Subject: Bushing for our 40.5 kV switchgear

Hello,

We build indoor medium-voltage switchgear. We need an apparatus bushing that carries one phase through the earthed wall of a tank, filled with dry air at little over atmospheric pressure, and seals the hole. Each end is a plug-in cone for a screened cable connector. We use three per circuit, 6,000 a year.

Ratings are 40.5 kV, 630 A and 50 Hz, with 25 kA for one second. It must withstand 95 kV AC for a minute and a 200 kV impulse, with at most 10 pC of partial discharge at 45 kV.

The connectors are EN 50181 interface E: cone 39.9 mm at the tip, 61.5 mm at the foot and 103.7 mm long, then a 76.2 mm shoulder gripped by a 13 mm long cuff. An M16 stud enters 25 mm at each end, tightened to 50 Nm, and clamps a lug with a 17 mm hole. Cables can pull sideways with 2.4 kN at the lug.

Our wall is plain non-magnetic sheet, 4 mm thick, with a 96 mm opening. We seal with 6 mm rubber cord. A clamp ring of 90 mm bore, 8 mm thick, holds the bushing from the outside; its bore has a 2 mm chamfer. The studs leave room for 150 mm across. Overall length may be 310 mm. Please stay under 3 kg, since the fitter holds it in one hand while placing the ring.

Our voltage indicator takes its signal from the bushing. Its lead has a lug for an M4 screw with a 9 mm washer, and must be reachable from outside with the ring in place.

This is a mid-priced product: cost matters, but reliability comes first. You are resin casters with a small metal shop. We will pay for one mould, but not for press dies or forging tools for the metal parts.

Regards,
Switchgear purchasing

**Design reasoning**

**What the wall does to the field**

The conductor sits at 40.5/√3 = 23.4 kV to earth, and the wall's edge surrounds it at 48 mm radius. If that edge is the earth electrode, air in the gap between the 76 mm shoulder and the 96 mm opening takes much of the voltage. With a 25 mm rod and resin of permittivity 4, the 95 kV test puts 95/(38.1 × (ln(38.1/12.5)/4 + ln(48/38.1))) = 4.9 kV/mm on that air, which breaks down at about 2. So I need an earthed screen inside the resin, reaching past the wall and the clamp ring. It also gives the indicator its signal.

The other loads are mechanical. I take 2.67 kN sideways at the lug, 11% over the 2.4 kN asked. The 50 Nm on an M16 stud gives about 50/(0.2 × 0.016) = 16 kN of tension.

**Length and the middle section**

Two cones use 207.4 mm. The contact faces stand 1.5 mm proud of the resin, so the lug presses on copper and the 16 kN closes through stud and conductor. Of the 310 mm allowed, about 100 mm is left for the middle. I use 70: a 16 mm front shoulder, a 19 mm flange, a 20 mm large collar and a 15 mm rear shoulder. Overall length is 280.4 mm.

The clamp ring sits on the studs and centres the large collar, which is 88 mm across at its rear and 89 mm at the flange, about 0.5 mm a side inside the 90 mm bore.

**The conductor: thick where the lug sits, thin elsewhere**

A straight 32 mm copper rod is the simple answer. It has 313 mm² more section than a 25 mm rod, and over the 242 mm between the flares that adds about 0.5 kg after allowing for the resin displaced. The bushing would weigh about 3.2 kg and miss the limit. It would also leave only about 6 mm of resin 19 mm behind each tip, where the 25 mm rod has more than 9.

A straight 25 mm rod is weak at the joint instead: outside the 17 mm hole it offers at most 264 mm² of contact. So the rod is 25 mm and flares at 15 degrees to a 32 mm head at each end, with about 530 mm² of flat face. The flares also lock the rod lengthwise in the resin.

Current density is 630/491 = 1.3 A/mm² in the rod and 630/290 = 2.2 A/mm² in the wall round the thread. That wall carries at most 16,000/290 = 55 MPa from the stud, which half-hard copper takes, as it yields near 200. The thread is tapped 36 mm deep, 30 of it full, in a blind hole, so no gas can pass through it.

A 30 mm band of diamond knurl behind each thread takes the torque. One band at 12.5 mm radius needs 50,000/(2π × 12.5² × 30) = 1.7 MPa of shear in the resin.

With no forging tools, I turn the conductor from 32 mm bar, tap both ends and silver them. The middle is blasted so that the resin bonds to it.

**The screen and what holds it**

The screen's bore is 61 mm, which leaves 18 mm of resin to the rod. Stress at the rod is 23.4/(12.5 × ln(30.5/12.5)) = 2.1 kV/mm in service.

A plain brass tube would divide the casting into two shells joined only round its ends. Woven mesh lets resin through, but every cut wire is a point in the field, and it does not hold itself round. I use 0.5 mm brass sheet with staggered 4 mm holes, 58% open, rolled and seam welded. Turret punching needs no press die. Each end is rolled half a turn outward, 4 mm across, so the field meets a round surface and the cut edge hides behind it.

The screen is 56 mm long. It reaches 8.5 mm past the sealing face, hence 4.5 mm past the wall, and 8.5 mm past the rear of the large collar.

It must stay concentric while resin is forced past it. One earth terminal would leave it hanging from a single point, so I fit four at 90 degrees, each screwed to a slide of the mould. They are turned brass with blind M4 threads, riveted and soldered to the screen. In service any one takes the indicator's lug. They sit 14 mm behind the flange, where a 9 mm washer clears the 8 mm clamp ring by 1.5 mm. Their faces are at 44.5 mm radius, so the ring slides over them.

**Flange, groove and mould seam**

The wall is plain, so the groove is mine. It runs from 105 to 122 mm across and is 4.5 mm deep, which squeezes the 6 mm cord by 25% and is about 78% full. Land and rim rest on the wall and stop the squeeze there. The rim ends at 136 mm.

A mould split lengthwise would be easy to open, but its seam would run along both cones and across the groove, giving a path for leaks and surface discharge. I split it at the flange's front edge. Everything then needs draft away from that edge: 5 degrees in the groove, 1.5 on rim and large collar, and 0.5 on both shoulders.

One mould has to give about 24 castings each working day. Open pouring would hold it for hours per piece, so I use silica-filled epoxy, injected and gelled under pressure in a hot mould, then post-cured outside it. The parts live indoors under rubber connectors, so they need no weather sheds.

**Putting it together**

No finished parts are bought; we start from copper bar, brass bar and sheet, solder and resin. Cord, ring, studs and connectors are the customer's.

1. Rivet and solder the terminals to the screen with tin-silver solder, which stays solid at curing heat. Wash, blast and degrease.
2. Screw the terminals to the slides, which also keeps resin out of their threads.
3. Pass the conductor through the screen and fix it by its end threads.
4. Close, inject, gel, remove the screws, demould, post-cure and deflash.
5. Gauge the cones; test for leaks, withstand voltage and partial discharge.

**Check against the brief**

- Length 280.4 mm of 310, flange 136 mm of the 150 between studs, mass about 2.65 kg of 3: met.
- Cones 39.9 and 61.5 mm across, 103.7 mm long: met as drawn. I want the sizes checked against the standard, and a gauge made, before the mould is cut.
- Shoulder 76.2 mm: met in front (76.06 to 76.34) and at the rear (76.2 ± 15 × tan 0.5° = 76.07 to 76.33). With 3 degrees of draft the rear one would narrow to 74.6 at the cone, and the cuff would grip less there. So it has 0.5 degrees about mid length and a 1.5 mm edge radius, like the front one, at the price of a stiffer release from the mould. The front one takes the 13 mm cuff, with 16 − 2 = 14 mm beyond its root radius. The rear one has 15 − 2 = 13 mm, with no length to spare for tolerances, so its fit isn't shown: it must grow before the mould is cut, and the overall length has room.
- M16 stud, 25 mm engaged: met, with 30 mm of full thread. Hold against 50 Nm: to be tested, since the round flange has no key and passes the torque to the wall by the clamp's friction alone. To work that out I need the force of their clamp.
- Side load: 2,670 N × 105 mm over a 61.5 mm section is 12 MPa at the cone's foot, or about 27 with the notch effect of its 1.5 mm radius. Filled epoxy breaks near 100 when cold, which leaves about 73 for the stress left by curing round copper. That stress, and the resin's strength at service heat, have still to be worked out. The thin resin round the contact heads and the section through the screen are to be tested.
- 630 A: temperature rise to be tested. Loss is about 6 W hot.
- 25 kA for one second: about 16 K of heating in the rod and 45 K round the threads, from J²ρt over copper's heat capacity. To be tested.
- 95 kV, 200 kV and 10 pC: to be tested. The AC test puts 8.5 kV/mm on the resin at the rod.
- Wall, cord and clamp ring fits: met, with 80 mm across the front shoulder's root in the 96 mm opening, 25% squeeze, and 0.5 mm a side in the ring, whose 2 mm chamfer clears the large collar's 2 mm root radius. Gas tightness: to be tested.
- Indicator: the M4 lug fits with the ring in place. About 14 pF between rod and screen gives 0.1 mA; to be tested with their unit.
- One mould, no press dies or forging tools: met. 6,000 a year from that mould: to be tested. Cost: not costed.

Two trade-offs and one open miss remain. Resin round each contact head is only about 4 mm thick, less than the 9 mm we like to cast over copper; I accept it because the connector's live inner screen surrounds that zone. Air clearance from contact face to wall is about 120 mm, too little for bare service at this voltage, so each cone must wear a connector or insulating cap, also in the tank's dry air. And the screen must always be earthed, directly or through the indicator. If the indicator's lead comes off, the bare terminals rise to kilovolts within reach of a hand: safety to touch is missed. Before release each bushing must get a voltage limiter, wired permanently from a second terminal to the earthed wall. Still to be worked out are its voltage, which must be harmless to a hand yet above what their indicator works at, and the lug at its wall end, for which I need the size of their studs. It would be our only bought part, and the indicator must be tested with it connected, since it can draw off part of the 0.1 mA and make a live circuit look dead. The model doesn't have the limiter.

design.py (build123d, millimetres) builds the pieces and their assembly, and ends with product, the parts list, where each made piece names the folder of its shop programs. Its other words: joins: how the copies of a body hold; order: each copy with the way it comes from, and how far; stands: false if it is held, hung or bolted down; mounted: what a wall, door or bench holds; set: formed after fitting; part_of: the larger machine; in_place: wound, tied or threaded where it sits; yearly: how many are made in a year; spec: the ratings, loads, sizes and flows of such a product; tools: tool points with their payload.

FILE: design.py
"""Double-cone cast epoxy apparatus bushing, 40.5 kV, 630 A."""
from math import radians, tan

from build123d import *


RATED_KV, RATED_AMPS = 40.5, 630
DRILL_POINT = 140

# Outer cone to EN 50181 interface E, at both ends
TIP_D, FOOT_D, CONE_L = 39.9, 61.5, 103.7
SHOULDER_D, SHOULDER_L = 76.2, 16
SHOULDER_DRAFT = 0.5  # about mid length, so that the cuff's seat stays within 0.2 of its size
REAR_SHOULDER_L = 15  # just takes the 13 long cuff behind the root's rounding

# Flange and large collar
FLANGE_D, FLANGE_T = 136, 19
AXIS_HEIGHT = FLANGE_D / 2
GROOVE_ID, GROOVE_OD, GROOVE_DEPTH = 105, 122, 4.5  # squeezes the installer's 6 mm seal cord by 25%
COLLAR_D, COLLAR_L = 88, 20
DRAFT, GROOVE_DRAFT = 1.5, 5
TIP_R, ROOT_R, EDGE_R, RIM_R = 3, 2, 1.5, 0.8

# Mounting: the clamp ring sits on the wall's studs and centres the large collar; its bore is chamfered over the root
CLAMP_BORE, CLAMP_T = 90, 8
WALL_OPENING = 96  # clears the front shoulder's root, and lets the connector's cuff through

# Places along the axis, from the flange's sealing face
COLLAR_Z = -FLANGE_T - COLLAR_L
REAR_FOOT_Z = COLLAR_Z - REAR_SHOULDER_L
FRONT_TIP_Z, REAR_TIP_Z = SHOULDER_L + CONE_L, REAR_FOOT_Z - CONE_L
MIDDLE_Z = (FRONT_TIP_Z + REAR_TIP_Z) / 2

# Conductor: a rod under 9.2 of resin or more, which flares at each tip to a contact head that stands proud
# The interface leaves 4 of resin round a head, which lies inside the connector's live inner screen
ROD_D = 25  # 1.3 A/mm2
HEAD_D, PROUD, HEAD_EDGE_R = 32, 1.5, 0.5
HEAD_L, FLARE, FLARE_R = 6, 15, 10  # the two flares lock the rod lengthwise
FLARE_L = (HEAD_D - ROD_D) / 2 / tan(radians(FLARE))
ROD_L = FRONT_TIP_Z - REAR_TIP_Z + 2 * PROUD
STUD_D, STUD_PITCH, STUD_MOUTH_D = 16, 2, 17  # ISO 261 M16, for the connector's stud
STUD_DEPTH, STUD_DRILLED = 36, 42  # 30 of full thread, then three pitches for the tap's lead
KNURL_FROM, KNURL_TO = 45, 75  # a band of diamond knurl behind each thread takes the stud's torque

SCREEN_ID, SCREEN_L, SCREEN_T = 61, 56, 0.5
CURL_D = 4  # each end is rolled half a turn outward, away from the rod, and stays open to the resin
STRAIGHT_L = SCREEN_L - CURL_D
MESH_D, MESH_AROUND, MESH_ROWS, MESH_PITCH = 4, 40, 11, 4.5  # staggered; resin runs through them
MESH_Z = [(row - (MESH_ROWS - 1) / 2) * MESH_PITCH for row in range(MESH_ROWS)]
MESH_STEP = 360 / MESH_AROUND
SEAM_COLUMN = 5  # left plain, between two terminals

# Screen terminals: screwed to the mould, they hold the screen centred and square; in service one earths it
TERMINALS, TERMINAL_ROW = 4, 2  # in the large collar, 14 behind the flange and clear of the clamp ring
TERMINAL_D, TERMINAL_L, TERMINAL_CHAMFER = 8, 13.5, 0.3
NECK_D, NECK_FROM, NECK_W = 6.5, 4, 2  # keys it in the resin
SEAT_D, SEAT_L = 5, 2  # narrow, to lie within 0.1 of the curved screen
RIVET_HOLE_D, SPIGOT_D, SPIGOT_L = 2, 1.9, SCREEN_T + 0.05
RIVET_D, RIVET_H = 3.5, 0.8  # the spigot's end, spun to a smooth dome inside the screen
SOLDER_D, SOLDER_H = 5.5, 0.6  # solder seals the riveted joint on both sides
EARTH_D, EARTH_PITCH, EARTH_MOUTH_D = 4, 0.7, 4.4  # ISO 261 M4, for the earth lug's screw
EARTH_DEPTH, EARTH_DRILLED = 8, 10

# The screen's holes: diameter, angle, place along the axis
SCREEN_HOLES = [
    (RIVET_HOLE_D if row == TERMINAL_ROW and column % (MESH_AROUND // TERMINALS) == 0 else MESH_D,
     (column + row % 2 / 2) * MESH_STEP, z)
    for row, z in enumerate(MESH_Z) for column in range(MESH_AROUND) if column != SEAM_COLUMN
]

# The body on the wall, and the inserts in the body
WALL = Pos(0, 0, AXIS_HEIGHT) * Rot(0, 90, 0) * Rot(0, 0, 180 / TERMINALS)
MIDDLE = Pos(0, 0, MIDDLE_Z)
SCREEN_PLACE = Pos(0, 0, COLLAR_Z / 2)
TERMINAL_PLACES = [
    SCREEN_PLACE * Pos(0, 0, MESH_Z[TERMINAL_ROW]) * spot * Rot(0, 90, 0)
    for spot in PolarLocations(SCREEN_ID / 2 + SCREEN_T, TERMINALS)
]


def tapped_hole(face_z, d, pitch, mouth_d, depth, drilled):
    """Half section of a countersunk blind thread with its tap drill."""
    core_r = (d - pitch) / 2
    point = core_r / tan(radians(DRILL_POINT / 2))
    steps = [(0, 0), (0, drilled + point), (core_r, drilled), (core_r, depth),
             (d / 2, depth), (d / 2, (mouth_d - d) / 2), (mouth_d / 2, 0)]
    return [(r, face_z - down) for r, down in steps]


def make_conductor():
    # The two knurled bands are drawn plain
    end = ROD_L / 2
    corners = [  # radius, place along the axis, rounding
        (ROD_D / 2, end - HEAD_L - FLARE_L, FLARE_R),
        (HEAD_D / 2, end - HEAD_L, FLARE_R),
        (HEAD_D / 2, end, HEAD_EDGE_R),
    ]
    with BuildPart() as conductor:
        with BuildSketch(Plane.XZ) as section:
            Polygon((0, 0), (ROD_D / 2, 0), *[(r, z) for r, z, _ in corners], (0, end), align=None)
            for r, z, rounding in corners:
                fillet(section.vertices().sort_by_distance((r, z))[0], rounding)
            Polygon(tapped_hole(end, STUD_D, STUD_PITCH, STUD_MOUTH_D, STUD_DEPTH, STUD_DRILLED),
                    align=None, mode=Mode.SUBTRACT)
            mirror(about=Plane.XZ)  # the far end is like the near one
        revolve(axis=Axis.Z)
    return conductor.part


def make_field_screen():
    """Rolled from sheet, welded along its plain column, and curled at both ends."""
    with BuildPart() as screen:
        with BuildSketch(Plane.XZ):
            with Locations(((SCREEN_ID + CURL_D) / 2, STRAIGHT_L / 2)):
                Circle(CURL_D / 2)
                Circle(CURL_D / 2 - SCREEN_T, mode=Mode.SUBTRACT)
                Rectangle(2 * CURL_D, CURL_D, align=(Align.CENTER, Align.MAX), mode=Mode.SUBTRACT)
            with Locations((SCREEN_ID / 2, 0)):
                Rectangle(SCREEN_T, STRAIGHT_L / 2, align=Align.MIN)
            mirror(about=Plane.XZ)
        revolve(axis=Axis.Z)
        for size in MESH_D, RIVET_HOLE_D:
            with Locations([Rot(0, 0, angle) * Pos(SCREEN_ID / 2, 0, z) for d, angle, z in SCREEN_HOLES if d == size]):
                Cylinder(size / 2, 4 * SCREEN_T, rotation=(0, 90, 0), mode=Mode.SUBTRACT)
    return screen.part


def make_screen_terminal():
    """As riveted; z = 0 is the seat that lies on the screen."""
    # The head is knurled against the screw's torque, and drawn plain
    with BuildPart() as terminal:
        with BuildSketch(Plane.XZ) as section:
            with BuildLine():
                Polyline((RIVET_D / 2, -SPIGOT_L), (0, -SPIGOT_L), (0, -SPIGOT_L - RIVET_H))
                TangentArc((0, -SPIGOT_L - RIVET_H), (RIVET_D / 2, -SPIGOT_L), tangent=(1, 0))
            make_face()
            Rectangle(SPIGOT_D / 2, SPIGOT_L, align=(Align.MIN, Align.MAX))
            Rectangle(TERMINAL_D / 2, TERMINAL_L, align=Align.MIN)
            chamfer(section.vertices().group_by(Axis.X)[-1].sort_by(Axis.Y)[-1], TERMINAL_CHAMFER)
            with Locations((SEAT_D / 2, 0)):
                Rectangle(TERMINAL_D, SEAT_L, align=Align.MIN, mode=Mode.SUBTRACT)
            with Locations((NECK_D / 2, NECK_FROM)):
                Rectangle(TERMINAL_D, NECK_W, align=Align.MIN, mode=Mode.SUBTRACT)
            Polygon(tapped_hole(TERMINAL_L, EARTH_D, EARTH_PITCH, EARTH_MOUTH_D, EARTH_DEPTH, EARTH_DRILLED),
                    align=None, mode=Mode.SUBTRACT)
        revolve(axis=Axis.Z)
    return terminal.part


def make_body():
    """Drafted both ways from the flange's front edge, so that no mould seam crosses a cone or the groove."""
    lean, groove_lean = tan(radians(DRAFT)), tan(radians(GROOVE_DRAFT))
    taper, rear_taper = [tan(radians(SHOULDER_DRAFT)) * length / 2 for length in (SHOULDER_L, REAR_SHOULDER_L)]
    corners = [  # radius, place along the axis, rounding
        (TIP_D / 2, FRONT_TIP_Z, TIP_R),
        (FOOT_D / 2, SHOULDER_L, EDGE_R),
        (SHOULDER_D / 2 - taper, SHOULDER_L, EDGE_R),
        (SHOULDER_D / 2 + taper, 0, ROOT_R),
        (GROOVE_ID / 2, 0, RIM_R),
        (GROOVE_ID / 2 + groove_lean * GROOVE_DEPTH, -GROOVE_DEPTH, RIM_R),
        (GROOVE_OD / 2 - groove_lean * GROOVE_DEPTH, -GROOVE_DEPTH, RIM_R),
        (GROOVE_OD / 2, 0, RIM_R),
        (FLANGE_D / 2, 0, RIM_R),
        (FLANGE_D / 2 - lean * FLANGE_T, -FLANGE_T, EDGE_R),
        (COLLAR_D / 2 + lean * COLLAR_L, -FLANGE_T, ROOT_R),  # plain back for the clamp ring
        (COLLAR_D / 2, COLLAR_Z, EDGE_R),
        (SHOULDER_D / 2 + rear_taper, COLLAR_Z, ROOT_R),
        (SHOULDER_D / 2 - rear_taper, REAR_FOOT_Z, EDGE_R),
        (FOOT_D / 2, REAR_FOOT_Z, EDGE_R),
        (TIP_D / 2, REAR_TIP_Z, TIP_R),
    ]
    inserts = [place * make_screen_terminal() for place in TERMINAL_PLACES]
    inserts += [MIDDLE * make_conductor(), SCREEN_PLACE * make_field_screen()]
    with BuildPart() as body:
        with BuildSketch(Plane.XZ) as section:
            Polygon((0, FRONT_TIP_Z), *[(r, z) for r, z, _ in corners], (0, REAR_TIP_Z), align=None)
            for r, z, rounding in corners:
                fillet(section.vertices().sort_by_distance((r, z))[0], rounding)
        revolve(axis=Axis.Z)
        # Solder fills these rooms round the rivets; they are drawn empty
        with Locations(TERMINAL_PLACES):
            Cylinder(SOLDER_D / 2, 2 * SOLDER_H, mode=Mode.SUBTRACT)
        for insert in inserts:
            add(insert, mode=Mode.SUBTRACT)
    return body.solids().sort_by(SortBy.VOLUME)[-1]  # the mould's screws keep resin out of the threads


if __name__ == "__main__":
    terminal = make_screen_terminal()
    assembly = Compound(children=[
        WALL * make_body(),  # Body-1
        WALL * MIDDLE * make_conductor(),  # Conductor-1
        WALL * SCREEN_PLACE * make_field_screen(),  # Field screen-1
        *[WALL * place * terminal for place in TERMINAL_PLACES],  # Screen terminal
    ])

TERMINAL_WAYS = {f"Screen terminal-{k}": [round(v, 4) for v in Plane(WALL * place).z_dir]
                 for k, place in enumerate(TERMINAL_PLACES, 1)}

product = {
    "name": "Double-cone epoxy apparatus bushing, 40.5 kV 630 A",
    "yearly": 6000,
    "pieces": {
        "Body": {"folder": "body", "material": "cast epoxy", "finish": "#c23a2c plastic"},
        "Conductor": {"folder": "conductor", "material": "copper ETP", "finish": "silver", "inside": "copper"},
        "Field screen": {"folder": "field_screen", "material": "brass C260", "finish": "brass"},
        "Screen terminal": {"folder": "screen_terminal", "material": "brass C260", "finish": "brass", "set": True},
    },
    "joins": [
        # Tin-silver solder, solid at the curing heat
        *[[copy, "Field screen-1", join] for copy in TERMINAL_WAYS for join in ("stake", "solder")],
        *[["Body-1", copy, "overmould"] for copy in ["Conductor-1", "Field screen-1", *TERMINAL_WAYS]],
    ],
    "order": [
        {"put": ["Field screen-1"]},
        *[{"put": [copy], "from": way, "travel": 20} for copy, way in TERMINAL_WAYS.items()],
        {"put": ["Conductor-1"], "from": [1, 0, 0], "travel": 180},  # the mould holds it by its ends
        {"put": ["Body-1"], "in_place": "poured"},  # injected and gelled under pressure in a hot mould
    ],
    "stands": False,
    "mounted": ["Body-1"],  # the wall and the installer's clamp ring hold only its flange
    "part_of": "medium-voltage switchgear",
    "spec": {
        # Volts are between phases; only the conductor carries the amps, the screen about 0.1 mA
        "volts": RATED_KV * 1000, "amps": RATED_AMPS, "hz": 50, "ka": 25, "bil_kv": 200, "watts_lost": 6,
        "size": [ROD_L, FLANGE_D, FLANGE_D],
        "grams": 2650,
        "mates": [
            ["Body-1", "cone E", [SHOULDER_L, 0, AXIS_HEIGHT], [1, 0, 0]],
            ["Body-1", "cone E", [REAR_FOOT_Z, 0, AXIS_HEIGHT], [-1, 0, 0]],
            ["Body-1", f"sealing face round a {WALL_OPENING} mm wall opening", [0, 0, AXIS_HEIGHT], [1, 0, 0]],
            ["Body-1", f"back for a clamp ring of {CLAMP_BORE} bore, {CLAMP_T} thick", [-FLANGE_T, 0, AXIS_HEIGHT], [-1, 0, 0]],
            ["Conductor-1", "M16"],
            *[[copy, f"M{EARTH_D}"] for copy in TERMINAL_WAYS],
        ],
        "swap": {"pull": [-1, 0, 0], "grip": "Body-1", "release": "nuts of the wall's clamp ring", "live": False, "tools": True},
        # Side load of cable and connector; the stud adds 50 Nm and 16 kN of preload
        "loads": [{"on": "Conductor-1", "newtons": 2670, "way": [0, 0, -1], "at": [FRONT_TIP_Z + PROUD, 0, AXIS_HEIGHT]}],
    },
}
